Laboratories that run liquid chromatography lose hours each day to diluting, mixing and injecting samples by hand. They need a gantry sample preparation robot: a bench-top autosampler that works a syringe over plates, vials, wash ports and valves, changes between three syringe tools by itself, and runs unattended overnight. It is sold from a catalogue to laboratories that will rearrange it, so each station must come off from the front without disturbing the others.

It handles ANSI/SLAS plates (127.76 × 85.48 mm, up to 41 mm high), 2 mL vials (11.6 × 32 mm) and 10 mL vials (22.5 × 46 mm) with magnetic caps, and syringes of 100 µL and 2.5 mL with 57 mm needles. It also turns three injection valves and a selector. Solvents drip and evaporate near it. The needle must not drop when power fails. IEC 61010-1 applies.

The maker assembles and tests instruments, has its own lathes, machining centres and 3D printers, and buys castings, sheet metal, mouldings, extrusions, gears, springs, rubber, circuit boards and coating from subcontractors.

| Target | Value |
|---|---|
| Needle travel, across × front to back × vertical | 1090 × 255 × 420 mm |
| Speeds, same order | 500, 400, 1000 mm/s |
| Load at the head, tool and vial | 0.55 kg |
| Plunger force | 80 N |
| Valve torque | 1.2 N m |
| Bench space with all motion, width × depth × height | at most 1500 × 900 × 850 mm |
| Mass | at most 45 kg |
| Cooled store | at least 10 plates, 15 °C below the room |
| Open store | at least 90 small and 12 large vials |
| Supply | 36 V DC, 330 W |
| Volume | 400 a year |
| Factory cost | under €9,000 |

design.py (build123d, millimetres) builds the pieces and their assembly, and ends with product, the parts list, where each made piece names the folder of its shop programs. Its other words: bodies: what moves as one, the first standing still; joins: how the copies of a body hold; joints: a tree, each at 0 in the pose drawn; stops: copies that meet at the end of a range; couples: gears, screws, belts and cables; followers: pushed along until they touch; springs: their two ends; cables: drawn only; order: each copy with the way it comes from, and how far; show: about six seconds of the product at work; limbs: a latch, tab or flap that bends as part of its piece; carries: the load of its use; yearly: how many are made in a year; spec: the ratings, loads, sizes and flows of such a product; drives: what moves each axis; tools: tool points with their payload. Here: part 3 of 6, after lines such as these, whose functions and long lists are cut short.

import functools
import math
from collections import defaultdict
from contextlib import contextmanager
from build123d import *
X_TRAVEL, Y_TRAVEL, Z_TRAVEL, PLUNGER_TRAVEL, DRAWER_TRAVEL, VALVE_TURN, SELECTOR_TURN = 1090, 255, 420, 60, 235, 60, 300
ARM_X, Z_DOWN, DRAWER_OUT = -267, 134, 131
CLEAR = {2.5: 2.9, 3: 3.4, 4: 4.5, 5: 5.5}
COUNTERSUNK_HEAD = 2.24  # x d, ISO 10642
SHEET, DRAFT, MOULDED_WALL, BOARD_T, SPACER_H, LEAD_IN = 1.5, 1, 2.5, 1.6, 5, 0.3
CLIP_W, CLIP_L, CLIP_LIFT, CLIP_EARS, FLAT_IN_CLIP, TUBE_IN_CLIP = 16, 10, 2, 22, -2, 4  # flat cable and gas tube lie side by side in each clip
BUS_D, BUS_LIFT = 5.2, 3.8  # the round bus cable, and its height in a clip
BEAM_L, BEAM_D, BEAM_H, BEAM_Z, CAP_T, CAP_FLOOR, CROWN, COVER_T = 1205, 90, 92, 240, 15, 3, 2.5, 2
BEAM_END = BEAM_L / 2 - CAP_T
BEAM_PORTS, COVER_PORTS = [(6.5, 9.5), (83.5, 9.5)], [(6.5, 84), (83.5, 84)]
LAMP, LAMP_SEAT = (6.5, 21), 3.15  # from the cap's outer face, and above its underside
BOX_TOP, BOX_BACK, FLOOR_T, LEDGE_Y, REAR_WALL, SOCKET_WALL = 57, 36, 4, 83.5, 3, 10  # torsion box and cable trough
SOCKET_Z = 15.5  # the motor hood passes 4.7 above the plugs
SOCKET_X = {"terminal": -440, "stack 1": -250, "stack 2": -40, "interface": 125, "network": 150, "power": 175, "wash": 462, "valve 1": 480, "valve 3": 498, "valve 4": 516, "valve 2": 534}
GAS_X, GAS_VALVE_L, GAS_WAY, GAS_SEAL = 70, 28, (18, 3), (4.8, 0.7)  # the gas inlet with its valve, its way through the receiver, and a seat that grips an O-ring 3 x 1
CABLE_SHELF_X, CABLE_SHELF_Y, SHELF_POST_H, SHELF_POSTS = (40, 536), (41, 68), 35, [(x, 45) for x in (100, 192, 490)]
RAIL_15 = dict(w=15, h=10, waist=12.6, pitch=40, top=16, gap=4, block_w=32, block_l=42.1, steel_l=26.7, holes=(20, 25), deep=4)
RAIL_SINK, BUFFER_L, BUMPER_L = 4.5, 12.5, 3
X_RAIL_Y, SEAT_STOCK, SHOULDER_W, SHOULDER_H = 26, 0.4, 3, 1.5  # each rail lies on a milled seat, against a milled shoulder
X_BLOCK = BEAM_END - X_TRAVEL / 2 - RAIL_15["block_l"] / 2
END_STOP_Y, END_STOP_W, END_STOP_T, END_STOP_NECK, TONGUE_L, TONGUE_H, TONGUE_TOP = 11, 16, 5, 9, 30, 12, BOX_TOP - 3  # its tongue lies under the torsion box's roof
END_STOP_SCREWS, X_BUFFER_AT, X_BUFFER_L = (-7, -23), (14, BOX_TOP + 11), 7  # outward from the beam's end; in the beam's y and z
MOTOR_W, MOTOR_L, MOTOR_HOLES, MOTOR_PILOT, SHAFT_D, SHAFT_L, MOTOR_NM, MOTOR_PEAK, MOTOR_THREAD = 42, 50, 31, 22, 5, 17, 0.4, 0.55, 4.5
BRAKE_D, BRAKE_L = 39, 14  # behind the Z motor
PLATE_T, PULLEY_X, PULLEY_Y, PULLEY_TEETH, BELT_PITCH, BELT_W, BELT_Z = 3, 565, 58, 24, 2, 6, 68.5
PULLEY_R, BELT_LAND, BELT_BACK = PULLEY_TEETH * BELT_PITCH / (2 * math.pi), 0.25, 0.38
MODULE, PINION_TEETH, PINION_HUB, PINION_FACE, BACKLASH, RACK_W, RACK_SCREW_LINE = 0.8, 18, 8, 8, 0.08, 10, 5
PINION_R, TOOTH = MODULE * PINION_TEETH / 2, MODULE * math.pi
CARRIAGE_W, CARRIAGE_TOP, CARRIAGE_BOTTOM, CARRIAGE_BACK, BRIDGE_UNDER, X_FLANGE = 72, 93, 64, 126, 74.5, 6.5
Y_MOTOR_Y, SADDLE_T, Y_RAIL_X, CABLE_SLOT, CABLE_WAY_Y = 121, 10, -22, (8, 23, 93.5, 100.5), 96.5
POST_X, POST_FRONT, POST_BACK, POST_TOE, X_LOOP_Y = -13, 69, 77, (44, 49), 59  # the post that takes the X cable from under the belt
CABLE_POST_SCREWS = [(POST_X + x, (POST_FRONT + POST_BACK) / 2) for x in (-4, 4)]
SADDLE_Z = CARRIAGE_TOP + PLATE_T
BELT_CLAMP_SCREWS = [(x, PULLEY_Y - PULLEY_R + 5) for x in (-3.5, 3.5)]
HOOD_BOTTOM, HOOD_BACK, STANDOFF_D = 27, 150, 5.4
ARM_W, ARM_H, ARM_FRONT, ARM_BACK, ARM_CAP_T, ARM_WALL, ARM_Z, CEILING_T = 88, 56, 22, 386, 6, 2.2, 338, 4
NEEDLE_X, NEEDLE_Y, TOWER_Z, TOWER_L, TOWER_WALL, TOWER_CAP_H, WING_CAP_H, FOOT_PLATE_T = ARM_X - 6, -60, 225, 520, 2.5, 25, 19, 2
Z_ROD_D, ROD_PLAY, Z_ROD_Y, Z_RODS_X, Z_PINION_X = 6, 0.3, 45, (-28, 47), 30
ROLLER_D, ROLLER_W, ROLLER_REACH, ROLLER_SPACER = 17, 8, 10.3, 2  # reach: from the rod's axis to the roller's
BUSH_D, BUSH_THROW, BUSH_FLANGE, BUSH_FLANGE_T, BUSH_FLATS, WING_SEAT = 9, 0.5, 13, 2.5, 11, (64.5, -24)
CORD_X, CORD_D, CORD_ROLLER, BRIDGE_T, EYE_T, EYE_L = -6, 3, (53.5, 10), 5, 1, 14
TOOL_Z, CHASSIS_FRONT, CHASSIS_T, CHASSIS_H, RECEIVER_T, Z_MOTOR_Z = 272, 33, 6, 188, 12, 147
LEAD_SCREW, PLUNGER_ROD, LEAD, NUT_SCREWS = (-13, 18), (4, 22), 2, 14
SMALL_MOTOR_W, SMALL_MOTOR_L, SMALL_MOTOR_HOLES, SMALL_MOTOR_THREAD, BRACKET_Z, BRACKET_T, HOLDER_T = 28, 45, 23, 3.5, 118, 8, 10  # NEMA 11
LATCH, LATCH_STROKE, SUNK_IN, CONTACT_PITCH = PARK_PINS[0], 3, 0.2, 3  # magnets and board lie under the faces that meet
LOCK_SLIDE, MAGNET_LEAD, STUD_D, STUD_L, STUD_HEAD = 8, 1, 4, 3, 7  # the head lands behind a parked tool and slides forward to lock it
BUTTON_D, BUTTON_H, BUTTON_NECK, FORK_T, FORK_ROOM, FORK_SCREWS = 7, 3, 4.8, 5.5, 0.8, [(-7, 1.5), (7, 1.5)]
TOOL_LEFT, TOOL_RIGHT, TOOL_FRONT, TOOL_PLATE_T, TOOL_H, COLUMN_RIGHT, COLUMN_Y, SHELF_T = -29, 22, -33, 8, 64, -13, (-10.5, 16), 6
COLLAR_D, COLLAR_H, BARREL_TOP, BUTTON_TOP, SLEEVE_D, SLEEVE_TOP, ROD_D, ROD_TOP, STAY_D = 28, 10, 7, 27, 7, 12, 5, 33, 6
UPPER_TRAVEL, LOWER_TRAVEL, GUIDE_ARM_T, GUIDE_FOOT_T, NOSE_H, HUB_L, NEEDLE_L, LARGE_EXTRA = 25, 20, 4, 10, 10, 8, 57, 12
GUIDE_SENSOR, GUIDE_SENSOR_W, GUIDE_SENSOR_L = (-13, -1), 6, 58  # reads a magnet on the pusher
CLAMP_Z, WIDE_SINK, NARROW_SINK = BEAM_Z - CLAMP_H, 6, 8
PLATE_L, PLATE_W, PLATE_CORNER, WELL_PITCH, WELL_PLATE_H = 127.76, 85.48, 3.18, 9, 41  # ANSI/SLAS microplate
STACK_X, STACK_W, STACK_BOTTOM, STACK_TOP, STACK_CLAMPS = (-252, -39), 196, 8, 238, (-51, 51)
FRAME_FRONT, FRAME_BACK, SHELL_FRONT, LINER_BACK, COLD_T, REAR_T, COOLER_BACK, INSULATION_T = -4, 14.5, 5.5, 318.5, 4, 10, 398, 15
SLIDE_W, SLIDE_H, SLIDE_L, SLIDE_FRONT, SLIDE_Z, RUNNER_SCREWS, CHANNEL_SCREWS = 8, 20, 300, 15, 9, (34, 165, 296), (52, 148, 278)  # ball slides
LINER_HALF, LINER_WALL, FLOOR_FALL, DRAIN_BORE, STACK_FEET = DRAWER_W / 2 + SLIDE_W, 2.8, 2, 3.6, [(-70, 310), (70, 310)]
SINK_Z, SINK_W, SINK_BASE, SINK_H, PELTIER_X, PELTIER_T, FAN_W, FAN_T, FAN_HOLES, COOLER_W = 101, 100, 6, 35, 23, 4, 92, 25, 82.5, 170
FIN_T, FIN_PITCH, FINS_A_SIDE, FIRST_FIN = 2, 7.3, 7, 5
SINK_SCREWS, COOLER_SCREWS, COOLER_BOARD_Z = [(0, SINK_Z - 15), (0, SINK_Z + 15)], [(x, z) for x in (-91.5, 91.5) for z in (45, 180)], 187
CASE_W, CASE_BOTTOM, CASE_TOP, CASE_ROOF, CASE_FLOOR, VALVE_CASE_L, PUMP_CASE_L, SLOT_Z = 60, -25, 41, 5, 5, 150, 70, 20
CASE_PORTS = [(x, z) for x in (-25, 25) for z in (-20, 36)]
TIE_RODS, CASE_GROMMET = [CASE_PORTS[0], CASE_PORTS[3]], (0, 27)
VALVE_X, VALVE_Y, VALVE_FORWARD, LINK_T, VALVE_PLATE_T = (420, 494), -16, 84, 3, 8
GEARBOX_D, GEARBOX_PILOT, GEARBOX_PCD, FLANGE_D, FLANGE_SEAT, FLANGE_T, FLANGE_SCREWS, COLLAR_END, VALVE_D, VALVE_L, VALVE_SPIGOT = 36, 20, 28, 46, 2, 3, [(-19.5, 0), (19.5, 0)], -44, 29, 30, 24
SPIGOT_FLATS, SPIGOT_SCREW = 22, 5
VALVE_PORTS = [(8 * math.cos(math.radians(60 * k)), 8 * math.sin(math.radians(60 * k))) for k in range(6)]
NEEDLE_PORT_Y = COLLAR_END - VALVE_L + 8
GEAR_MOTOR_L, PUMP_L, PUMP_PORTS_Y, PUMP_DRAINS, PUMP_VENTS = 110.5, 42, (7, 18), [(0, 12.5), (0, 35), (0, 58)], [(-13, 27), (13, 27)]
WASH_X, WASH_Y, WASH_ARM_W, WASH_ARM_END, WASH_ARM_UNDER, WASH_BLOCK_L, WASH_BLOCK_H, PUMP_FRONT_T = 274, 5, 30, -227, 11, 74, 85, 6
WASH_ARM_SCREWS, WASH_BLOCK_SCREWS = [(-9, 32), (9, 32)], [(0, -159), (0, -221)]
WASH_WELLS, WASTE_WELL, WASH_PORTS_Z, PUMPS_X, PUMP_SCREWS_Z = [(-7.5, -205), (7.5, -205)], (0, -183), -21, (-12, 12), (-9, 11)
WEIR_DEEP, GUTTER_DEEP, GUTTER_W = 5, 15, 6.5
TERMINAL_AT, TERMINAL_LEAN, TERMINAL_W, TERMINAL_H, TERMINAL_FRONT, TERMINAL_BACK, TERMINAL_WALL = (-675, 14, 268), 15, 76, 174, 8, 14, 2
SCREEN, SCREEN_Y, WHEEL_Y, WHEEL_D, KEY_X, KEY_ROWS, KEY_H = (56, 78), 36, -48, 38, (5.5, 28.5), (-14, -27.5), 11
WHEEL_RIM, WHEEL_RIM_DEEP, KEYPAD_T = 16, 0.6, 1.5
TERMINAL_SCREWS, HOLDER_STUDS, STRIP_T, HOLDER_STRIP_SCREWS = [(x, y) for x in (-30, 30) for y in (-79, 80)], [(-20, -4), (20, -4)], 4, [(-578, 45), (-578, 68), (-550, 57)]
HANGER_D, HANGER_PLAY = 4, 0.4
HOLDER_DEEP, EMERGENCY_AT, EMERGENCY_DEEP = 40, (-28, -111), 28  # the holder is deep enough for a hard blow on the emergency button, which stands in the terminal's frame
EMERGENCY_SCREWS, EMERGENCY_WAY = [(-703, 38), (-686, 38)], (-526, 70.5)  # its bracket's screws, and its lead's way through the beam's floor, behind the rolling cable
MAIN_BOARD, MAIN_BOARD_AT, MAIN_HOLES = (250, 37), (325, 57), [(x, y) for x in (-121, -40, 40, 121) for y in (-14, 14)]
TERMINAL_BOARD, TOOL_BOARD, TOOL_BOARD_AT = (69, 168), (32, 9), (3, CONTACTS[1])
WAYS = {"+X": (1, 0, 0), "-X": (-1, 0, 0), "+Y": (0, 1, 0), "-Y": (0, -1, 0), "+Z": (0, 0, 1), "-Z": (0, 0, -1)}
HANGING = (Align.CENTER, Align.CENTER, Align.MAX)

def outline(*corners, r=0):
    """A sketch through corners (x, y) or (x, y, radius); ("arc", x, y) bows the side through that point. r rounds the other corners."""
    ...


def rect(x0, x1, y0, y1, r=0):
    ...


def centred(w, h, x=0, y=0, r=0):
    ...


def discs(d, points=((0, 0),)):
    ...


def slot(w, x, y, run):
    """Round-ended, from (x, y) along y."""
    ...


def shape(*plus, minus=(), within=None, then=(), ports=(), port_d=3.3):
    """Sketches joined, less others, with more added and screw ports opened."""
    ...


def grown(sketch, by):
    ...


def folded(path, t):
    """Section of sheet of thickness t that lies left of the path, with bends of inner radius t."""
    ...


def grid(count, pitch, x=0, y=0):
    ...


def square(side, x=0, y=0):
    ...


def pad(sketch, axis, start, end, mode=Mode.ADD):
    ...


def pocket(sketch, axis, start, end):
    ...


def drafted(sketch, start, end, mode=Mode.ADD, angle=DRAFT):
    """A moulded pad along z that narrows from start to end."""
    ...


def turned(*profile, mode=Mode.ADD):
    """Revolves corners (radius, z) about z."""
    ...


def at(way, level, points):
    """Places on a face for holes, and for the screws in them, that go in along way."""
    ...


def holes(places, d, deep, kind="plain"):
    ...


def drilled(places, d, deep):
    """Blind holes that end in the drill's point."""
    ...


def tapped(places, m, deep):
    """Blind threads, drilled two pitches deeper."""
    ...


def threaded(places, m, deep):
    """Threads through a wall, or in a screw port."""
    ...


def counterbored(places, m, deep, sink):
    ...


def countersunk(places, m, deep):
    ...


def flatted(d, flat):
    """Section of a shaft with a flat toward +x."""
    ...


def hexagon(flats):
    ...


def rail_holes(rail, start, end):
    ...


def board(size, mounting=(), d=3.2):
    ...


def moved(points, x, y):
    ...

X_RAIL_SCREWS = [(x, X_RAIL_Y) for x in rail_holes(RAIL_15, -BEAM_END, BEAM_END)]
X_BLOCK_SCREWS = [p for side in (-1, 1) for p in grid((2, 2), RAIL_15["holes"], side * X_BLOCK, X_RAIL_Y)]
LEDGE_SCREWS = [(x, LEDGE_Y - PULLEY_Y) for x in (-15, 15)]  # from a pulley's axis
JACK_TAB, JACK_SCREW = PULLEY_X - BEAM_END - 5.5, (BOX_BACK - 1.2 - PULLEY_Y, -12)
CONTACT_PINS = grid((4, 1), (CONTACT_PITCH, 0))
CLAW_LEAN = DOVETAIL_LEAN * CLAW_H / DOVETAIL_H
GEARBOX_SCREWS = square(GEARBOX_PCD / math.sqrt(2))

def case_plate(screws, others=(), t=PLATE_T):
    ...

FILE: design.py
def make_pump_back():
    return case_plate((CASE_PORTS, CLEAR[4]), [([CASE_GROMMET], 8), (PUMP_VENTS, 6), ([(x, z) for x in PUMPS_X for z in PUMP_SCREWS_Z], CLEAR[3])])


def make_wash_arm():
    top = WASH_ARM_UNDER + 7
    with BuildPart() as arm:
        pad(outline((-PUMP_FRONT_T, 37), (-23, 37, 14), (-75, top, 14), (WASH_ARM_END, top), (WASH_ARM_END, WASH_ARM_UNDER), (-73, WASH_ARM_UNDER, 20), (-23, 23, 10), (-PUMP_FRONT_T, 23)), "X", -WASH_ARM_W / 2, WASH_ARM_W / 2)
        tapped(at("-Y", -PUMP_FRONT_T, WASH_ARM_SCREWS), 4, 8)
        countersunk(at("-Z", top, WASH_BLOCK_SCREWS), 3, 7)
        countersunk(at("-Z", top, WASH_WELLS + [WASTE_WELL]), 2.5, 7)  # funnels for the needle
    return arm.part


def gutters():
    """One behind each well, and the way across to the drain."""
    (x, y), drain, half = WASH_WELLS[1], WASTE_WELL[1], GUTTER_W / 2
    return shape(*[slot(GUTTER_W, side * x, y + 8.5, drain - y - 8.5) for side in (-1, 1)], rect(-x, x, drain - half, drain + half))


def make_wash_block():
    """Solvent rises in each well, and falls over its weir into a gutter of its own; the two meet only at the drain, 10 under the weirs"""
    front, back, top = WASH_ARM_END, WASH_ARM_END + WASH_BLOCK_L, WASH_ARM_UNDER
    with BuildPart() as block:
        pad(rect(0.5 - WASH_ARM_W / 2, WASH_ARM_W / 2 - 0.5, front, back, 2), "Z", top - WASH_BLOCK_H, top)
        for x, y in WASH_WELLS:
            pocket(slot(GUTTER_W, x, y, WASTE_WELL[1] - y), "Z", top - WEIR_DEEP, top)
        pocket(gutters(), "Z", top - GUTTER_DEEP, top)
        drilled(at("-Z", top, WASH_WELLS), 5.5, 45)
        holes(at("-Z", top, [WASTE_WELL]) + at("+Z", top - WASH_BLOCK_H, [WASTE_WELL]), 5, WASH_BLOCK_H / 2 + 1)
        ports = [(x, WASH_PORTS_Z) for x, _ in WASH_WELLS]
        holes(at("+Y", front, ports) + at("-Y", back, ports), 5, WASH_BLOCK_L / 2 + 1)
        threaded(at("+Y", front, ports) + at("-Y", back, ports) + at("+Z", top - WASH_BLOCK_H, [WASTE_WELL]), 6, 14)
        tapped(at("-Z", top, WASH_BLOCK_SCREWS), 3, 10)
    return block.part


# ---------------------------------------------------------------- terminal

def terminal_outline(inset=0):
    return centred(TERMINAL_W - 2 * inset, TERMINAL_H - 2 * inset, r=5 - inset)


def key_outlines(play=0):
    inner, outer = KEY_X
    upper, lower = KEY_ROWS
    low = [(inner, lower + KEY_H / 2), (inner, lower + 1), (inner + 9, lower - KEY_H / 2), (outer, lower - KEY_H / 2), (outer, lower + KEY_H / 2)]
    keys = [sketch for side in (-1, 1) for sketch in (rect(side * inner, side * outer, upper - KEY_H / 2, upper + KEY_H / 2, 2), outline(*[(side * x, y) for x, y in low][::side], r=2))]
    return [grown(key, play) if play else key for key in keys]


def terminal_room(depth):
    with BuildPart() as room:
        drafted(terminal_outline(TERMINAL_WALL), 0, depth - math.copysign(TERMINAL_WALL, depth), angle=3)
    return room.part


def make_terminal_front():
    inside = TERMINAL_FRONT - TERMINAL_WALL
    with BuildPart() as front:
        drafted(terminal_outline(), 0, TERMINAL_FRONT, angle=3)
        fillet(front.edges().group_by(Axis.Z)[-1], 2)
        add(terminal_room(TERMINAL_FRONT), mode=Mode.SUBTRACT)
        for window in (centred(*SCREEN, 0, SCREEN_Y, 1), discs(WHEEL_D + 1, [(0, WHEEL_Y)]), *key_outlines(0.4)):
            drafted(window, TERMINAL_FRONT, inside, Mode.SUBTRACT, 3)
        for point in TERMINAL_SCREWS:
            drafted(discs(5.4, [point]), inside, 0)
            drafted(discs(1.8, [point]), 0, inside, Mode.SUBTRACT, 0.5)
    return front.part


def make_terminal_back(cable_hole=True):
    floor = TERMINAL_WALL - TERMINAL_BACK
    with BuildPart() as back:
        drafted(terminal_outline(), 0, -TERMINAL_BACK, angle=3)
        fillet(back.edges().group_by(Axis.Z)[0], 2)
        add(terminal_room(-TERMINAL_BACK), mode=Mode.SUBTRACT)
        for point in TERMINAL_SCREWS:
            drafted(discs(6, [point]), floor, -BOARD_T)
            drafted(discs(2.8, [point]), -BOARD_T, -TERMINAL_BACK, Mode.SUBTRACT, 0.5)
        for point in HOLDER_STUDS:  # these also back the board behind the keys
            drafted(discs(6.4, [point]), floor, -BOARD_T)
            drafted(discs(2.35, [point]), -BOARD_T, -TERMINAL_BACK, Mode.SUBTRACT, 0.25)
        drafted(discs(3.4, [(0, WHEEL_Y + 10)]), floor, -BOARD_T)
        if cable_hole:
            holes(at("+Y", -TERMINAL_H / 2, [(0, -7)]), 7, 4)
    return back.part


def make_keypad():
    """One silicone mat, shut in between board and front, with a key over each switch."""
    under = TERMINAL_FRONT - TERMINAL_WALL
    top, low = KEY_ROWS[0] + 8, KEY_ROWS[1] - 8
    with BuildPart() as keypad:
        drafted(shape(rect(-32, 32, low, top, 2), minus=[discs(WHEEL_D + 2, [(0, WHEEL_Y)])]), under, under - KEYPAD_T)
        for key in key_outlines():
            drafted(key, under, TERMINAL_FRONT + 1.2, angle=3)
        for point in [(x, y) for x in (-29.5, 29.5) for y in (top - 2.5, low + 2.5)]:
            drafted(discs(3, [point]), under - KEYPAD_T, 0, angle=3)
    return keypad.part


def make_scroll_wheel():
    r, top = WHEEL_D / 2, 5
    with BuildPart() as wheel:
        turned((0, 0), (r, 0), (r, top - 0.8), (r - 0.8, top), (0, top))
        pocket(shape(discs(WHEEL_RIM + 1), minus=[discs(WHEEL_RIM - 1)]), "Z", top - WHEEL_RIM_DEEP, top)  # the rim of the enter button
        holes(at("-Z", top, [(3, 13.5)]), 7, 0.8)  # finger dimple
        holes(at("+Z", 0, [(0, 0)]), 6.1, 3.5)
    return wheel.part


def make_terminal_board():
    with BuildPart() as card:
        add(board(TERMINAL_BOARD, TERMINAL_SCREWS, 2.7))
        holes(at("-Z", BOARD_T, grid((1, 2), (0, 11.2), 0, WHEEL_Y)), 2.2, BOARD_T)  # the encoder's lugs
    return card.part


TERMINAL = Pos(TERMINAL_AT) * Rot(90 - TERMINAL_LEAN, 0, 0)


def make_terminal_holder():
    """In the terminal's frame: a plate behind it with two open slots, in which it hangs, a lip at its left, and a strip that widens as it reaches under the beam."""
    t, half, back = STRIP_T, TERMINAL_W / 2, -TERMINAL_BACK
    lean = math.radians(TERMINAL_LEAN)
    knee = (BEAM_Z - TERMINAL_AT[2] - (back - t) * math.sin(lean)) / math.cos(lean)  # where the plate's rear face meets the beam's underside
    strip = lambda run: (knee + run * math.sin(lean), back - t - run * math.cos(lean))
    near, far = ((TERMINAL * Pos(0, *strip(run))).position.Y for run in (7.5, HOLDER_DEEP))
    root, end = TERMINAL_AT[0] + half - 3, HOLDER_STRIP_SCREWS[-1][0] + 8
    to_terminal = TERMINAL.inverse() * Pos(0, 0, BEAM_Z)
    with BuildPart() as holder:
        pad(folded([strip(HOLDER_DEEP), strip(0), (8, back - t)], t), "X", 3 - half, half - 3)
        extrude(to_terminal * outline((root, near), (end, near, 3), (end, 78, 3), (-BEAM_END, 78), (root, far)), amount=t, dir=(0, -math.cos(lean), -math.sin(lean)))
        pad(folded([(-half - t - 1.5, 2), (-half - t - 1.5, back - t), (10 - half, back - t)], t), "Y", knee + 9, 8)
        for x, y in HOLDER_STUDS:
            pocket(shape(slot(HANGER_D + HANGER_PLAY, x, y + HANGER_PLAY / 2, 20), outline((x, 1), (x + 5, 9), (x - 5, 9))), "Z", back - t, back)
        holes([to_terminal * place for place in at("-Z", 0, HOLDER_STRIP_SCREWS)], CLEAR[4], t)
        threaded([to_terminal * place for place in at("+Z", -t, EMERGENCY_SCREWS)], 4, t)
    return holder.part


def make_emergency_bracket():
    """In the terminal's frame: hangs under the holder, passes behind the terminal and carries the emergency button below it."""
    lean, front, (x, y) = math.radians(TERMINAL_LEAN), -TERMINAL_BACK - STRIP_T, EMERGENCY_AT
    top = (BEAM_Z - STRIP_T - TERMINAL_AT[2] - front * math.sin(lean)) / math.cos(lean)  # where its front face meets the holder's underside
    run = HOLDER_DEEP - 2
    to_terminal = TERMINAL.inverse() * Pos(0, 0, BEAM_Z)
    with BuildPart() as bracket:
        pad(folded([(top + run * math.sin(lean), front - run * math.cos(lean)), (top, front), (y - 24, front)], PLATE_T), "X", x - 24, x + 24)
        fillet(bracket.edges().filter_by(Axis.Z), 6)
        holes(at("-Z", front, [EMERGENCY_AT]), 16.3, PLATE_T)
        holes([to_terminal * place for place in at("-Z", -STRIP_T, EMERGENCY_SCREWS)], CLEAR[4], PLATE_T)
    return bracket.part


# ---------------------------------------------------------------- bought parts, to their catalogue sizes

SCREW_HEADS = {"ISO4762": {2.5: 4.5, 3: 5.5, 4: 7, 5: 8.5}, "ISO7380": {3: 5.7, 4: 7.6, 5: 9.5}}
SCREW_NAMES = {"ISO4762": "Cap screw", "ISO7380": "Button screw", "ISO10642": "Countersunk screw", "ISO4026": "Set screw", "TAPPING": "Tapping screw"}


def make_screw(standard):
    kind, size = standard.split()
    d, length = map(float, size.lstrip("M").split("x"))
    r, tip = d / 2, 0.12 * d
    shank = [(0, -length), (r - tip, -length), (r, tip - length)]
    with BuildPart() as screw:
        if kind == "ISO4762":
            head, top = SCREW_HEADS[kind][d] / 2, d
            turned(*shank, (r, 0), (head, 0), (head, 0.9 * top), (0.9 * head, top), (0, top))
        elif kind == "ISO7380":
            head, top = SCREW_HEADS[kind][d] / 2, 0.55 * d
            turned(*shank, (r, 0), (head, 0), (head, 0.15 * top), ("arc", 0.75 * head, 0.66 * top), (0.42 * head, top), (0, top))
        elif kind == "ISO10642":
            head, top = COUNTERSUNK_HEAD * r, 0
            turned(*shank, (r, r - head), (head, 0), (0, 0))
        elif kind == "ISO4026":
            top = 0
            turned(*shank, (r, 0), (0, 0))
        else:
            head, top = 0.95 * d, 0.83 * d
            turned((0, -length), (0.1 * d, -length), (r, 0.8 * d - length), (r, 0), (head, 0), (head, 0.55 * top), (0.65 * head, top), (0, top))
        pocket(hexagon((0.5 if kind == "ISO4026" else 0.64) * d), "Z", top, top - 0.4 * d)
    return screw.part


def ring(d, bore, h):
    with BuildPart() as sleeve:
        turned((bore / 2, 0), (d / 2, 0), (d / 2, h), (bore / 2, h))
    return sleeve.part


def revolved(*profile):
    with BuildPart() as body:
        turned(*profile)
    return body.part


def block(w, d, h):
    with BuildPart() as body:
        pad(centred(w, d, r=min(w, d) / 2.5 if h > min(w, d) / 2 else 0.5), "Z", 0, h)
    return body.part


def hexagon_nut(m, flats, h):
    with BuildPart() as nut:
        pad(shape(hexagon(flats), minus=[discs(m)]), "Z", 0, h)
    return nut.part


def make_tool_stud():
    """DIN 923; its shoulder seats on z = 0."""
    top = STUD_L + 1.8
    with BuildPart() as stud:
        turned((0, -4.5), (1.2, -4.5), (1.5, -4.2), (1.5, 0), (STUD_D / 2, 0), (STUD_D / 2, STUD_L), (STUD_HEAD / 2, STUD_L), (STUD_HEAD / 2, top - 0.5), (STUD_HEAD / 2 - 0.5, top), (0, top))
        pocket(centred(STUD_HEAD + 1, 0.8), "Z", top - 0.9, top)
    return stud.part


def make_latch_sleeve():
    with BuildPart() as sleeve:
        turned((1.48, 0), (3, 0), (3, RECEIVER_T), (0, RECEIVER_T), (0, 6 + LATCH_STROKE), (1.95, 6 + LATCH_STROKE), (1.95, 1), (1.48, 1))
        pocket(centred(7, 0.8), "Z", RECEIVER_T - 1, RECEIVER_T)
    return sleeve.part


def make_latch_pin():
    return revolved((0, -LATCH_STROKE), (0.95, -LATCH_STROKE), (1.45, 0.5 - LATCH_STROKE), (1.45, 1), (1.92, 1), (1.92, 6), (0, 6))


def o_ring(bore, cord):
    with BuildPart() as seal:
        Torus((bore + cord) / 2, cord / 2)
    return seal.part


def make_gas_valve():
    """Its stud points to -z, and its tube goes in at the other end."""
    return revolved((0.8, -4), (2.5, -4), (2.5, 0), (7, 0), (7, GAS_VALVE_L - 5), (3, GAS_VALVE_L - 5), (3, GAS_VALVE_L), (0.8, GAS_VALVE_L))


def make_guide_sensor():
    with BuildPart() as sensor:
        pad(centred(GUIDE_SENSOR_W, GUIDE_SENSOR_W, r=0.5), "Z", 0, GUIDE_SENSOR_L)
        holes(at("+Z", 0, [(0, 0)]), 2.5, 6)
    return sensor.part


def make_cord_eye():
    """Its tongue lies on z = 0, and the cord leaves its crimped barrel toward +y."""
    r = CORD_D / 2 + 1
    with BuildPart() as eye:
        pad(shape(discs(7), rect(-2, 2, 0, EYE_L - 1), minus=[discs(3.2)]), "Z", 0, EYE_T)
        pad(discs(2 * r, [(0, r + 0.2)]), "Y", EYE_L - 8, EYE_L)
        holes(at("-Y", EYE_L, [(0, r + 0.2)]), CORD_D, 7)
    return eye.part


def make_hanger_stud():
    """Its shoulder seats on z = 0."""
    neck = STRIP_T + HANGER_PLAY
    with BuildPart() as stud:
        turned((0, -9), (0.3, -9), (1.45, -6.7), (1.45, 0), (HANGER_D / 2, 0), (HANGER_D / 2, neck), (4, neck + 0.1), (4, neck + 1.4), (3.2, neck + 2.2), (0, neck + 2.2))
        pocket(hexagon(2), "Z", neck + 0.7, neck + 2.2)
    return stud.part


def cable_clip(way, ears=0):
    """Stuck down on z = 0, or screwed down by its ears; its cable runs along y."""
    half = ears / 2 + 3.5 if ears else CLIP_W / 2
    with BuildPart() as clip:
        pad(shape(rect(-half, half, 0, 1), grown(way, 1), minus=[way]), "Y", -CLIP_L / 2, CLIP_L / 2)
        if ears:
            holes(at("-Z", 1, grid((2, 1), (ears, 0))), CLEAR[3], 1)
    return clip.part


def make_flat_cable_clip(ears=0):
    return cable_clip(centred(CLIP_W - 3, 1.8, 0, CLIP_LIFT, 0.4), ears)


def make_round_cable_clip():
    return cable_clip(discs(BUS_D, [(0, BUS_LIFT)]))


def make_standoff():
    r, top = STANDOFF_D / 2, SHEET + SPACER_H
    return revolved((1.5, -0.3), (r + 0.5, -0.3), (r + 0.5, 0), (r, 0), (r, top - 0.3), (r - 0.3, top), (1.5, top))


def make_shelf_post():
    with BuildPart() as post:
        pad(hexagon(5.5), "Z", 0, SHELF_POST_H)
        pad(discs(3), "Z", 1 - FLOOR_T, 0)
        holes(at("-Z", SHELF_POST_H, [(0, 0)]), 3, 8)
    return post.part


def make_contact_block():
    """Its neck leads the wires through the receiver."""
    with BuildPart() as contacts:
        pad(centred(13.8, 5.8, r=2.3), "Z", 0, 5)
        pad(discs(3.3), "Z", 5, RECEIVER_T + 2)
        holes(at("+Z", 0, CONTACT_PINS), 1.24, 4)
    return contacts.part


def make_contact_pin():
    return revolved((0, -SUNK_IN), (0.3, -SUNK_IN), (0.6, 0.3 - SUNK_IN), (0.6, 3.5 - SUNK_IN), (0, 3.5 - SUNK_IN))


def dowel(length):
    return revolved((0, 0), (1.2, 0), (1.5, 0.3), (1.5, length - 0.3), (1.2, length), (0, length))


def threaded_rod(length):
    return revolved((0, 0), (1.5, 0), (1.5, -length), (0, -length))


def rubber_pad(d, h):
    return revolved((0, 0), (d / 2, 0), (0.42 * d, -h), (0, -h))


def rail_section(rail, play=0):
    w, n, h = rail["w"] / 2 + play, rail["waist"] / 2 + play, rail["h"]
    side = [(w, -play), (w, 0.45 * h), (n, 0.58 * h), (n, 0.68 * h), (w, 0.8 * h), (w, h + play)]
    return outline(*side, *[(-y, z) for y, z in side[::-1]])


def profile_rail(rail, length):
    with BuildPart() as way:
        pad(rail_section(rail), "X", -length / 2, length / 2)
        counterbored(at("-Z", rail["h"], [(x, 0) for x in rail_holes(rail, -length / 2, length / 2)]), 3, rail["h"], RAIL_SINK)
    return way.part


def rail_block(rail):
    half = rail["block_w"] / 2
    with BuildPart() as runner:
        pad(rect(-half, half, rail["gap"], rail["top"]), "X", -rail["steel_l"] / 2, rail["steel_l"] / 2)
        pad(rect(0.4 - half, half - 0.4, rail["gap"], rail["top"] - 0.5), "X", -rail["block_l"] / 2, rail["block_l"] / 2)
        pocket(rail_section(rail, 0.05), "X", -rail["block_l"], rail["block_l"])
        holes(at("-Z", rail["top"], grid((2, 2), rail["holes"])), 3, rail["deep"])
    return runner.part

def make_slide_channel():
    """The fixed half of a ball slide: x out from the drawer's side, z from its middle."""
    half, web, lug = SLIDE_H / 2, SLIDE_W - 2, SLIDE_FRONT + SLIDE_L - 3 - DRAWER_TRAVEL
    with BuildPart() as channel:
        pad(shape(rect(1, SLIDE_W, -half, half), minus=[rect(0, web, 1.5 - half, half - 1.5)]), "Y", SLIDE_FRONT, SLIDE_FRONT + SLIDE_L)
        pad(rect(web - 2, web, -3, 3), "Y", lug - 3, lug)
        holes(at("-X", SLIDE_W, [(y, 0) for y in RUNNER_SCREWS]), 7, 2)
        holes(at("-X", SLIDE_W, [(y, 0) for y in CHANNEL_SCREWS]), 3, 2)
    return channel.part


def make_slide_runner():
    """The lug at its rear end meets the channel's when the drawer is right out."""
    half, end = SLIDE_H / 2 - 1.55, SLIDE_FRONT + SLIDE_L
    with BuildPart() as runner:
        pad(shape(rect(0, SLIDE_W - 2.05, -half, half), minus=[rect(1.5, SLIDE_W, 3 - half, half - 3)]), "Y", SLIDE_FRONT, end)
        pad(rect(1.5, SLIDE_W - 2.5, -3, 3), "Y", end - 3, end)
        holes(at("+X", 0, [(y, 0) for y in RUNNER_SCREWS]), CLEAR[3], 1.5)
    return runner.part


def servo_motor(w, length, spacing, m, deep):
    """Face on z = 0, with the encoder under its rear cover."""
    half, corner = w / 2, w / 12
    body = lambda c: outline(*[p for s in (1, -1) for p in ((s * (half - c), -s * half), (s * half, s * (c - half)), (s * half, s * (half - c)), (s * (half - c), s * half))])
    with BuildPart() as motor:
        pad(body(1.4 * corner), "Z", -length, 0)
        pad(body(corner), "Z", -8, 0)
        pad(body(corner), "Z", -length, 18 - length)
        pad(discs(MOTOR_PILOT), "Z", 0, 2)
        holes(at("-Z", 2, [(0, 0)]), SHAFT_D + 0.1, 32)
        holes(at("-Z", 0, square(spacing)), m, deep)
    return motor.part


def make_z_motor():
    with BuildPart() as motor:
        add(servo_motor(MOTOR_W, MOTOR_L, MOTOR_HOLES, 3, MOTOR_THREAD))
        pad(discs(BRAKE_D), "Z", -MOTOR_L - BRAKE_L, -MOTOR_L)
    return motor.part


def make_motor_shaft():
    with BuildPart() as shaft:
        pad(discs(SHAFT_D), "Z", -29.9, 2.5)
        pad(flatted(SHAFT_D, 0.5), "Z", 2.5, SHAFT_L)
    return shaft.part


def pulley(bore, hub):
    """GT2, 24 teeth; the belt's middle is z = 0."""
    tip, face = PULLEY_R - BELT_LAND, BELT_W / 2 + 0.5
    grooves = discs(1.2, [((tip - 0.15) * math.cos(a), (tip - 0.15) * math.sin(a)) for a in (2 * math.pi * (k + 0.5) / PULLEY_TEETH for k in range(PULLEY_TEETH))])
    with BuildPart() as wheel:
        pad(shape(discs(2 * tip), minus=[grooves]), "Z", -face, face)
        for side in (-1, 1):
            pad(discs(17.5), "Z", side * face, side * (face + 0.7))
        if hub:
            pad(discs(14), "Z", -face - 0.7 - hub, -face - 0.7)
            holes(at("-X", 7, [(0, -face - 0.7 - hub / 2)]), 3, 7)
        holes(at("-Z", 10, [(0, 0)]), bore, 25)
    return wheel.part


def make_idler_axle():
    seat = BOX_TOP + PLATE_T - BELT_Z
    return revolved((2, seat), (5.5, seat), (5.5, -4.3), (3.95, -4.3), (3.95, 4.3), (5, 4.3), (5, 5.2), (2, 5.2))


def make_belt():
    with BuildPart() as belt:
        with BuildSketch():
            SlotCenterToCenter(2 * PULLEY_X, 2 * (PULLEY_R + BELT_BACK))
            SlotCenterToCenter(2 * PULLEY_X, 2 * (PULLEY_R - BELT_LAND), mode=Mode.SUBTRACT)
        extrude(amount=BELT_W / 2, both=True)
    return belt.part


def make_belt_clamp():
    """Both ends of the belt lie in its toothed slot; it stays 3.8 from the pulleys when the buffers are met."""
    line, low = PULLEY_Y - PULLEY_R, BELT_Z - BELT_W / 2 - 0.1
    with BuildPart() as clamp:
        pad(shape(rect(-9, 9, line - 4, line + 1.6), rect(-6.5, 6.5, line, line + 9)), "Z", low - 2.5, BRIDGE_UNDER)
        pocket(shape(rect(-11, 11, line - BELT_BACK - 0.02, line + BELT_LAND + 0.02), discs(1.2, grid((8, 1), (BELT_PITCH, 0), 0, line + 0.45))), "Z", low, BRIDGE_UNDER)
        holes(at("-Z", BRIDGE_UNDER, BELT_CLAMP_SCREWS), 3, 8)
    return clamp.part


def make_track_roller():
    r, half, rod = ROLLER_D / 2, ROLLER_W / 2, Z_ROD_D / 2 + 0.02
    lip = math.sqrt(rod ** 2 - (ROLLER_REACH - r) ** 2)
    return revolved((4.05, -half + 0.2), (r, -half + 0.2), (r, -lip), ("arc", ROLLER_REACH - rod, 0), (r, lip), (r, half - 0.2), (4.05, half - 0.2))


def make_lead_screw():
    end = BRACKET_Z + BRACKET_T - RECEIVER_T
    return revolved((0, -29.9), (2.5, -29.9), (2.5, end), (1.5, end), (1.5, end + 4), (0, end + 4))


def make_lead_nut():
    with BuildPart() as nut:
        pad(centred(20, 10, r=4), "Z", 0, 3)
        pad(discs(8), "Z", -HOLDER_T, 0)
        holes(at("-Z", 3, [(0, 0)]), 5, 13)
        holes(at("-Z", 3, grid((2, 1), (NUT_SCREWS, 0))), CLEAR[2.5], 3)
    return nut.part


def barrel(d, bore):
    low = SHELF_T - TOOL_H
    return revolved((2, low), (d / 2, low), (d / 2, BARREL_TOP - 3), (5.9, BARREL_TOP - 3), (5.9, BARREL_TOP), (bore / 2, BARREL_TOP), (bore / 2, low + 4), (0.3, low + 4), (0.3, low + 3.5), (2, low + 3.5))


def plunger(bore):
    tip, head, r = SHELF_T - TOOL_H + 4, BUTTON_TOP - BUTTON_H, BUTTON_D / 2
    return revolved((0, tip), (bore / 2 - 0.02, tip), (bore / 2 - 0.02, tip + 4), (0.6, tip + 4), (0.6, COLLAR_H + 1), (4, COLLAR_H + 1), (4, head - 4), (BUTTON_NECK / 2, head - 3),
                    (BUTTON_NECK / 2, head), (r, head), (r, BUTTON_TOP - 0.5), (r - 0.5, BUTTON_TOP), (0, BUTTON_TOP))


def needle(nut):
    """Gauge 22, its hub screwed into the barrel through the shelf; z = 0 is the shelf's underside."""
    grip = [(2.5, 0), (9, 0), (9, -nut + 1), (8, -nut), (2.5, -nut)] if nut else []
    end = -nut - HUB_L
    return revolved((0.2, SHELF_T + 3), (2, SHELF_T + 3), (2, SHELF_T), (2.5, SHELF_T), *grip, (2.5, end), (0.36, end), (0.36, end - NEEDLE_L), (0.2, end - NEEDLE_L))


def vial(size):
    r, h, neck = size["d"] / 2, size["h"], size["cap"] / 2 - 0.5
    return revolved((0, 0), (r, 0, 1), (r, 0.66 * h), (neck, 0.76 * h), (neck, h - 1), (neck - 1.5, h - 1), (neck - 1.5, 0.74 * h), (r - 1, 0.64 * h), (r - 1, 1), (0, 1))


def vial_cap(size):
    r, h, eye = size["cap"] / 2, size["h"], size["cap"] / 4
    return revolved((0, h - 1), (r - 0.5, h - 1), (r - 0.5, 0.8 * h), (r, 0.8 * h), (r, h - 0.5), (r - 0.5, h), (eye, h), (eye - 0.5, h - 0.6), (0, h - 0.6))


def make_well_plate():
    with BuildPart() as plate:
        pad(centred(PLATE_L, PLATE_W, r=PLATE_CORNER), "Z", 0, 3)
        pad(centred(PLATE_L - 4, PLATE_W - 4, r=3), "Z", 3, WELL_PLATE_H)
        with BuildSketch(Plane.XY.offset(WELL_PLATE_H)):
            with GridLocations(WELL_PITCH, WELL_PITCH, 12, 8):
                Rectangle(8, 8)
        extrude(amount=3 - WELL_PLATE_H, mode=Mode.SUBTRACT)
    return plate.part


def make_heat_sink():
    fins = [centred(FIN_T, SINK_H - 1, side * (FIRST_FIN + FIN_PITCH * k), (SINK_H + 1) / 2) for side in (-1, 1) for k in range(FINS_A_SIDE)]
    with BuildPart() as sink:
        pad(shape(rect(-SINK_W / 2, SINK_W / 2, 0, SINK_BASE), *fins), "Z", -SINK_W / 2, SINK_W / 2)
        holes(at("+Y", 0, moved(SINK_SCREWS, 0, -SINK_Z)), CLEAR[3], SINK_BASE)
    return sink.part


def make_fan():
    with BuildPart() as fan:
        pad(shape(centred(FAN_W, FAN_W, r=6), minus=[discs(FAN_W - 4)]), "Z", 0, FAN_T)
        pad(discs(34), "Z", 0, FAN_T - 2)
        pad(shape(centred(FAN_W - 2, 4), centred(4, FAN_W - 2)), "Z", 0, 3)
        with PolarLocations(29, 7):
            with Locations(Pos(0, 0, FAN_T / 2 + 1) * Rot(35, 0, 0)):
                Box(27, 22, 1)
        holes(at("+Z", 0, square(FAN_HOLES)), 4.3, FAN_T)
    return fan.part


def make_gear_motor():
    with BuildPart() as motor:
        turned((0, -GEAR_MOTOR_L), (16, -GEAR_MOTOR_L), (16, -96.5), (17.9, -96.5), (17.9, -39.5), (GEARBOX_D / 2, -39.5), (GEARBOX_D / 2, 0), (GEARBOX_PILOT / 2, 0), (GEARBOX_PILOT / 2, 2.5), (4.05, 2.5), (4.05, -15), (0, -15))
        holes(at("-Z", 0, GEARBOX_SCREWS), 3, 7)
    return motor.part


def make_gear_motor_shaft():
    with BuildPart() as shaft:
        pad(discs(8), "Z", -14.9, 5)
        pad(flatted(8, 1), "Z", 5, 20)
    return shaft.part


def valve_head(top_port):
    """Along z from the collar's end; six coned ports and the stator's five screws on its face, and the needle's port on top."""
    r = VALVE_D / 2
    with BuildPart() as head:
        turned((7.05, -10), (VALVE_SPIGOT / 2 - 0.03, -10), (VALVE_SPIGOT / 2 - 0.03, 0), (r, 0), (r, 17), (r - 0.4, 17.4), (r, 17.8), (r, VALVE_L - 2.5), (r - 2.5, VALVE_L), (0, VALVE_L), (0, 15), (7.05, 15))
        for side in (-1, 1):
            pocket(rect(-r, r, side * SPIGOT_FLATS / 2, side * r), "Z", -10, -1)
        holes(at("-Z", VALVE_L, VALVE_PORTS), 4, 5)
        holes(at("-Z", VALVE_L, [(0, 0)]), 3, 3)
        with Locations((0, 0, VALVE_L)):
            with PolarLocations(r - 2.5, 5, 90):
                Cylinder(1.6, 3, align=HANGING, mode=Mode.SUBTRACT)
        if top_port:
            holes(at("-Y", r, [(0, COLLAR_END - NEEDLE_PORT_Y)]), 5, 7)
    return head.part


def make_valve_rotor():
    with BuildPart() as rotor:
        pad(discs(14), "Z", COLLAR_END + 9, 14.95)
        pocket(flatted(8.04, 1), "Z", COLLAR_END + 9, COLLAR_END + 21)
    return rotor.part


def make_waste_nipple():
    return revolved((1.8, -12), (3, -12), (3, 0), (4.5, 0), (4.5, 3), (2.5, 3), (2.5, 6), (3, 6), (2.3, 9), (1.8, 9))


def make_drain_nipple():
    """Its long neck passes the stack's back."""
    bore, neck = DRAIN_BORE / 2, REAR_T + 3
    return revolved((bore, -COLD_T), (3, -COLD_T), (3, 0), (4.3, 0), (4.3, neck), (2.5, neck), (2.5, neck + 4), (3, neck + 4), (2.3, neck + 8), (bore, neck + 8))


def fitting(m, thread, d, length, bore=1.6):
    """A tube nut or plug: thread along -z, head above."""
    return revolved((bore / 2, -thread), (m / 2, -thread), (m / 2, 0), (d / 2, 0), (d / 2, length - 0.6), (d / 2 - 0.6, length), (bore / 2, length))


def make_needle_port():
    return revolved((0.4, -6), (2.5, -6), (2.5, 0), (3.5, 0), (3.5, 6), (6.5, 6), (6.5, 10), (2.5, 10), (0.4, 7))


def make_pump():
    """Its foot lies on z = 0."""
    with BuildPart() as pump:
        pad(centred(21, 32, r=3), "Z", 0, PUMP_L)
        holes(at("+Z", 0, grid((1, 2), (0, PUMP_SCREWS_Z[1] - PUMP_SCREWS_Z[0]))), 3, 7)
    return pump.part


def make_socket():
    return revolved((0, -10), (4, -10), (4, 0), (5, 0), (5, 2), (4, 2), (4, 8), (3, 8), (3, 2), (0, 2))


def make_plug():
    return revolved((0, 2), (2.95, 2), (2.95, 8), (4, 8), (4, 3), (5, 3), (5, 13), (4.5, 13), (4.5, 26), (3.2, 32), (BUS_D / 2, 32), (BUS_D / 2, 20), (0, 20))


def grommet(wall):
    return revolved((BUS_D / 2, -1.5), (5, -1.5), (5, 0), (4, 0), (4, wall), (5, wall), (5, wall + 1.5), (BUS_D / 2, wall + 1.5))


def make_strain_relief():
    ribs = [p for k in range(4) for p in ((4.6 - 0.3 * k, 3 + 5.5 * k), (4.6 - 0.3 * k, 6.5 + 5.5 * k), (3.2, 6.5 + 5.5 * k), (3.2, 8.5 + 5.5 * k))]
    return revolved((2.5, -4.3), (4.5, -4.3), (4.5, -2.8), (3.5, -2.8), (3.5, 0), (4.6, 0), *ribs, (2.5, ribs[-1][1]))


def make_lamp():
    with BuildPart() as lamp:
        turned((0, 0), (1.9, 0), (1.9, 1), (1.5, 1), (1.5, 3.66), ("arc", 1.06, 4.72), (0, 5.16))
        for x in (-1.25, 1.25):
            pad(centred(0.5, 0.5, x), "Z", -4, 0)
    return lamp.part


def make_emergency_button():
    """Its flange lies on z = 0. Pressed, it stays in until its head is turned."""
    return revolved((0, -EMERGENCY_DEEP), (7.5, -EMERGENCY_DEEP), (7.5, -12), (8, -12), (8, 0), (12, 0), (12, 4), (9, 4), (9, 14), (20, 14), (20, 19), ("arc", 11.5, 23.1), (0, 25))


def make_encoder():
    with BuildPart() as encoder:
        pad(centred(12, 12, r=1), "Z", 0, 4.5)
        holes(at("-Z", 4.5, [(0, 0)]), 6.1, 3.5)
    return encoder.part


# ---------------------------------------------------------------- how the copies go together
# Set screws, the rollers' screws, the tool studs, the latch and the threads at the guide rods' ends go in with thread locker.

PLACES, BODIES = defaultdict(list), defaultdict(list, frame=[])
ORDER, JOINS, JOINTS, STOPS, COUPLES, FOLLOWERS, SPRINGS, LIMBS, DRIVES, CABLES = ([] for _ in range(10))
BENCHES, SCREWS = [ORDER], {}
HOOKED = [[0, CLAW_LEAN + 0.3, 0], [0, 0, -BEAM_Z - 20]]  # up under the beam, and forward onto the dovetail
FRONTWARD, BACKWARD = Rot(90, 0, 0), Rot(-90, 0, 0)


def xyz(vector):
    return [round(v, 4) for v in vector]


@contextmanager
def built_aside(name):
    """The steps inside make a group, which is put later as "@name"."""
    BENCHES.append([])
    yield "@" + name
    ORDER.append({"group": name, "steps": BENCHES.pop()})


class Link:
    """A body and a frame on it: places copies there, and lists the steps that bring them in."""

    def __init__(self, body, frame):
        self.body, self.frame = body, frame

    def on(self, place=Location(), body=None):
        return Link(body or self.body, self.frame * place)

    def point(self, *local):
        return xyz((self.frame * Pos(*local)).position)

    def way(self, way):
        return xyz(Vector(self.point(*WAYS.get(way, way))) - self.frame.position)

    def copy(self, piece, place=Location()):
        PLACES[piece].append(self.frame * place)
        BODIES[self.body].append(name := f"{piece}-{len(PLACES[piece])}")
        return name

    def step(self, copies, way=None, travel=30, **words):
        BENCHES[-1].append({"put": copies, **({"from": self.way(way), "travel": travel} if way else {}), **words})

    def put(self, piece, place=Location(), way=None, travel=30, join=None, **words):
        """One copy, or one at each of several places; join: the copy that it is joined to, and how."""
        copies = [self.copy(piece, one) for one in (place if isinstance(place, list) else [place])]
        self.step(copies, way, travel, **words)
        JOINS.extend([name, *join] for name in copies if join)
        return copies if isinstance(place, list) else copies[0]

    def plug(self, piece, places, travel=15, join=None, **words):
        """Copies that go in along their own -z."""
        outward = Vector((places[0] * Pos(0, 0, 1)).position) - places[0].position
        return self.put(piece, places, tuple(outward), travel, join, **words)

    def screws(self, standard, places, **words):
        kind, size = standard.split()
        SCREWS[piece := f"{SCREW_NAMES[kind]} {size}"] = standard
        return self.plug(piece, places, float(size.split("x")[1]) + 2, **words)

    def joint(self, kind, name, on, way, span=None, **words):
        JOINTS.append({"name": name, "type": kind, "on": on.body, "moves": self.body, "at": self.point(0, 0, 0), "axis": self.way(way), **({"range": span} if span else {}), **words})

    def clip(self, place, on, piece="Flat cable clip"):
        """An adhesive cable clip, standing on the copy named."""
        self.plug(piece, [place], 3, (on, "glue"))

    def board(self, piece, mounting, screw):
        """A board on spacers over the face z = 0."""
        self.put("Board spacer", [Pos(*point) for point in mounting], "+Z", 10)
        card = self.put(piece, Pos(0, 0, SPACER_H), "+Z", 40)
        self.screws(screw, at("-Z", SPACER_H + BOARD_T, mounting))
        return card


def stop(joint, value, *between):
    STOPS.append({"joint": joint, "at": value, "between": list(between)})


def axis_motor(seat, name, wheel, height):
    """An axis motor with its pulley or pinion, set-screwed on the shaft's flat. Gives the motor's group, its case, and the wheel."""
    rotor, motor = seat.on(body=name + " rotor"), "Z motor" if name == "z" else "Axis motor"
    rotor.joint("hinge", name + " rotor", seat, "+Z")
    with built_aside(name + " motor") as group:
        unit = [seat.copy(motor), rotor.copy(motor + " shaft")]
        seat.step(unit)
        wheel_copy = rotor.put(wheel, Pos(0, 0, height), "+Z", 20)
        screw_z = height + PINION_HUB / 2 if wheel == "Pinion" else height - BELT_W / 2 - 3.7
        rotor.screws("ISO4026 M3x4", at("-X", SHAFT_D / 2 - 0.5 + 4, [(0, screw_z)]))
    radius = PINION_R if wheel == "Pinion" else PULLEY_R
    DRIVES.append({"joint": name, "by": unit, "rated": round(1000 * MOTOR_NM / radius), "peak": round(1000 * MOTOR_PEAK / radius), "speed": {"x": 500, "y": 400, "z": 1000}[name], "brake": name == "z"})
    return group, unit[0], wheel_copy


def roller(seat, name, screw):
    """A track roller on its spacer, standing on the face z = 0."""
    wheel = seat.on(Pos(0, 0, ROLLER_SPACER + ROLLER_W / 2), name)
    wheel.joint("hinge", name, seat, "+Z")
    seat.put("Roller spacer", way="+Z", travel=3)
    unit = [seat.copy("Track roller race", Pos(0, 0, ROLLER_SPACER)), wheel.copy("Track roller")]
    seat.step(unit, "+Z", 3)
    seat.screws(screw, at("-Z", ROLLER_SPACER + ROLLER_W, [(0, 0)]))
    return unit[1]


def cord_end(seat):
    seat.put("Cord eye", way="+Z", travel=10)
    seat.screws("ISO7380 M3x5", at("-Z", EYE_T, [(0, 0)]))


def cable_clamp(seat):
    seat.put("Flat cable clamp", way="+Z", travel=5)
    seat.screws("ISO7380 M3x4", at("-Z", 1, grid((2, 1), (CLIP_EARS, 0))))


def rail_screws(link, standard, places, blocks, covered, shift):
    """The blocks are pushed along for the screws that they cover."""
    link.screws(standard, [place for place in places if not covered(place.position)])
    link.screws(standard, [place for place in places if covered(place.position)], aside={name: shift for name in blocks})


FRAME = Link("frame", Location())
BEAM = FRAME.on(Pos(0, 0, BEAM_Z))
CARRIAGE = BEAM.on(Pos(ARM_X, 0, 0), "carriage")
ARM = Link("arm", Pos(ARM_X, 0, ARM_Z))
TOWER = Link("arm", Pos(NEEDLE_X, NEEDLE_Y, TOWER_Z))
SLIDE = Link("slide", Pos(NEEDLE_X, NEEDLE_Y, TOOL_Z))
HOLDER = SLIDE.on(Pos(0, 0, BUTTON_TOP), "plunger")
STACKS = [FRAME.on(Pos(x, 0, 0)) for x in STACK_X]
WASH = FRAME.on(Pos(WASH_X, WASH_Y, CLAMP_Z - CASE_TOP))
VALVE_PITCH = CASE_TOP - CASE_BOTTOM + LINK_T
VALVES = [FRAME.on(Pos(VALVE_X[column], VALVE_Y - VALVE_FORWARD * bool(row), CLAMP_Z - LINK_T - CASE_TOP - row * VALVE_PITCH)) for column, row in ((0, 0), (1, 0), (0, 1), (0, 2))]
HAND_TERMINAL = FRAME.on(TERMINAL)
X_CLIP, TOE_CLIP, SADDLE_CLIP = (0, X_LOOP_Y, FLOOR_T), (POST_X, X_LOOP_Y, POST_TOE[1]), (27, 112, SADDLE_Z + SADDLE_T)  # the fixed and moving ends of the three cable loops
ARM_CLIP, WING_CLIP, MOTOR_CLIP = (ARM_W / 2 - ARM_WALL, 90, 11.5), (*WING_SEAT, TOWER_L - 30), (38, -6, Z_MOTOR_Z - MOTOR_W / 2)
OWN_SOCKETS = {use: at("-Y", BEAM_D, [(SOCKET_X[use], SOCKET_Z)]) for use in ("terminal", "interface", "network", "power")}
BUS_SOCKETS = at("-Y", BEAM_D, [(x, SOCKET_Z) for use, x in SOCKET_X.items() if use not in OWN_SOCKETS])


def build_end_stop(side, x_block):
    end = BEAM.on(Pos(side * BEAM_END, END_STOP_Y, 0) * Rot(0, 0, 0 if side > 0 else 180))
    with built_aside("right stop" if side > 0 else "left stop") as group:
        end_stop = end.put("End stop")
        buffer = end.put("Short buffer", at("-X", X_BUFFER_L, [(side * (X_BUFFER_AT[0] - END_STOP_Y), X_BUFFER_AT[1])])[0], "-X", join=(end_stop, "glue"))
    end.step([group], "+X", TONGUE_L + 5)
    end.screws("ISO10642 M3x10", at("-Z", BOX_TOP, [(x, 0) for x in END_STOP_SCREWS]))
    stop("x", side * X_TRAVEL / 2 - ARM_X, x_block, buffer)


def build_beam():
    beam = BEAM.put("Beam")
    BEAM.plug("Beam grommet", at("-Z", 0, [EMERGENCY_WAY]), 8, (beam, "snap"))
    cable_clamp(BEAM.on(Pos(X_CLIP) * Rot(0, 0, 90)))
    blocks = [CARRIAGE.copy("X block", Pos(side * X_BLOCK, X_RAIL_Y, BOX_TOP)) for side in (-1, 1)]
    BEAM.step([BEAM.copy("X rail", Pos(0, X_RAIL_Y, BOX_TOP)), *blocks], "+Z")
    rail_screws(BEAM, "ISO4762 M3x10", at("-Z", BOX_TOP + RAIL_15["h"] - RAIL_SINK, X_RAIL_SCREWS), blocks, lambda p: abs(p.X - ARM_X) < 50, [150, 0, 0])
    BEAM.on(Pos(*MAIN_BOARD_AT, FLOOR_T)).board("Main board", MAIN_HOLES, "ISO4762 M3x10")
    BEAM.plug("Socket", BUS_SOCKETS)
    for use, place in OWN_SOCKETS.items():
        BEAM.plug(use.capitalize() + " socket", place)
    BEAM.plug("Tube fitting", at("-Y", BEAM_D, [(GAS_X, SOCKET_Z)]))
    BEAM.plug("Gas valve", at("+Y", BEAM_D - SOCKET_WALL, [(GAS_X, SOCKET_Z)]), 6)
    BEAM.plug("Shelf post", at("-Z", FLOOR_T, SHELF_POSTS))
    BEAM.put("Cable shelf", Pos(0, 0, FLOOR_T + SHELF_POST_H), "+Z", 40)
    BEAM.screws("ISO7380 M3x6", at("-Z", FLOOR_T + SHELF_POST_H + SHEET, SHELF_POSTS))

    seat = BEAM.on(Pos(PULLEY_X, PULLEY_Y, BOX_TOP))
    motor, _, drive_pulley = axis_motor(seat, "x", "Pulley", BELT_Z - BOX_TOP)
    with built_aside("x drive") as drive:
        seat.put("X motor plate")
        seat.step([motor], "-Z")
        seat.screws("ISO10642 M3x6", at("-Z", PLATE_T, square(MOTOR_HOLES)))
    seat.step([drive], "+Z", 70)
    seat.screws("ISO7380 M3x8", at("-Z", PLATE_T, LEDGE_SCREWS))

    seat = BEAM.on(Pos(-PULLEY_X, PULLEY_Y, BOX_TOP))
    wheel = seat.on(Pos(0, 0, BELT_Z - BOX_TOP), "idler")
    wheel.joint("hinge", "idler", seat, "+Z")
    with built_aside("tensioner") as tensioner:
        seat.put("Idler plate")
        seat.step([seat.copy("Idler axle", Pos(0, 0, BELT_Z - BOX_TOP)), idler := wheel.copy("Idler")], "+Z")
        seat.screws("ISO7380 M4x12", at("+Z", 0, [(0, 0)]))
    seat.step([tensioner], "+Z")
    seat.screws("ISO7380 M3x8", at("-Z", PLATE_T, LEDGE_SCREWS))
    belt = BEAM.put("Belt", Pos(0, PULLEY_Y, BELT_Z), in_place="threaded")
    clamp = CARRIAGE.put("Belt clamp", way="-Z", travel=10)
    seat.screws("ISO4026 M3x12", at("+X", PULLEY_X - BEAM_END - 12, [JACK_SCREW]))
    COUPLES.append({"follows": "x rotor", "drive": "x", "ratio": 360 / (PULLEY_TEETH * BELT_PITCH), "between": [drive_pulley, clamp], "belt": belt})
    COUPLES.append({"follows": "idler", "drive": "x rotor", "between": [idler, drive_pulley], "belt": belt})

    CARRIAGE.put("Carriage", way="+Z")
    with built_aside("cable post") as post:
        CARRIAGE.put("Cable post")
        cable_clamp(CARRIAGE.on(Pos(TOE_CLIP) * Rot(180, 0, 90)))
    CARRIAGE.step([post], "-X", CARRIAGE_W)
    CARRIAGE.screws("ISO4762 M3x25", at("-Z", 81, CABLE_POST_SCREWS))
    CARRIAGE.screws("ISO4762 M3x10", at("-Z", BOX_TOP + RAIL_15["top"] + X_FLANGE, X_BLOCK_SCREWS))
    CARRIAGE.screws("ISO4762 M3x12", at("-Z", 81, BELT_CLAMP_SCREWS))
    for side, block in zip((-1, 1), blocks):
        build_end_stop(side, block)
    BEAM.put("Beam cover", way="+Z", travel=100)
    CARRIAGE.on(Pos(0, X_RAIL_Y, BOX_TOP + 8)).joint("slide", "x", FRAME, "+X", [-X_TRAVEL / 2 - ARM_X, X_TRAVEL / 2 - ARM_X], after={"z": 130})


def build_end_cap(side):
    end = BEAM.on(Location(Plane((side * BEAM_END, 0 if side > 0 else BEAM_D, 0), (0, side, 0), (side, 0, 0))))
    with built_aside("right cap" if side > 0 else "left cap") as group:
        cap = end.put("End cap")
        end.put("Status lamp", Pos(LAMP_SEAT, LAMP[1], CAP_T - LAMP[0]) * Rot(0, -90, 0), "+X", 8, (cap, "glue"))
    end.step([group], "+Z")
    end.screws("ISO4762 M4x12", at("-Z", CAP_FLOOR, BEAM_PORTS + COVER_PORTS))
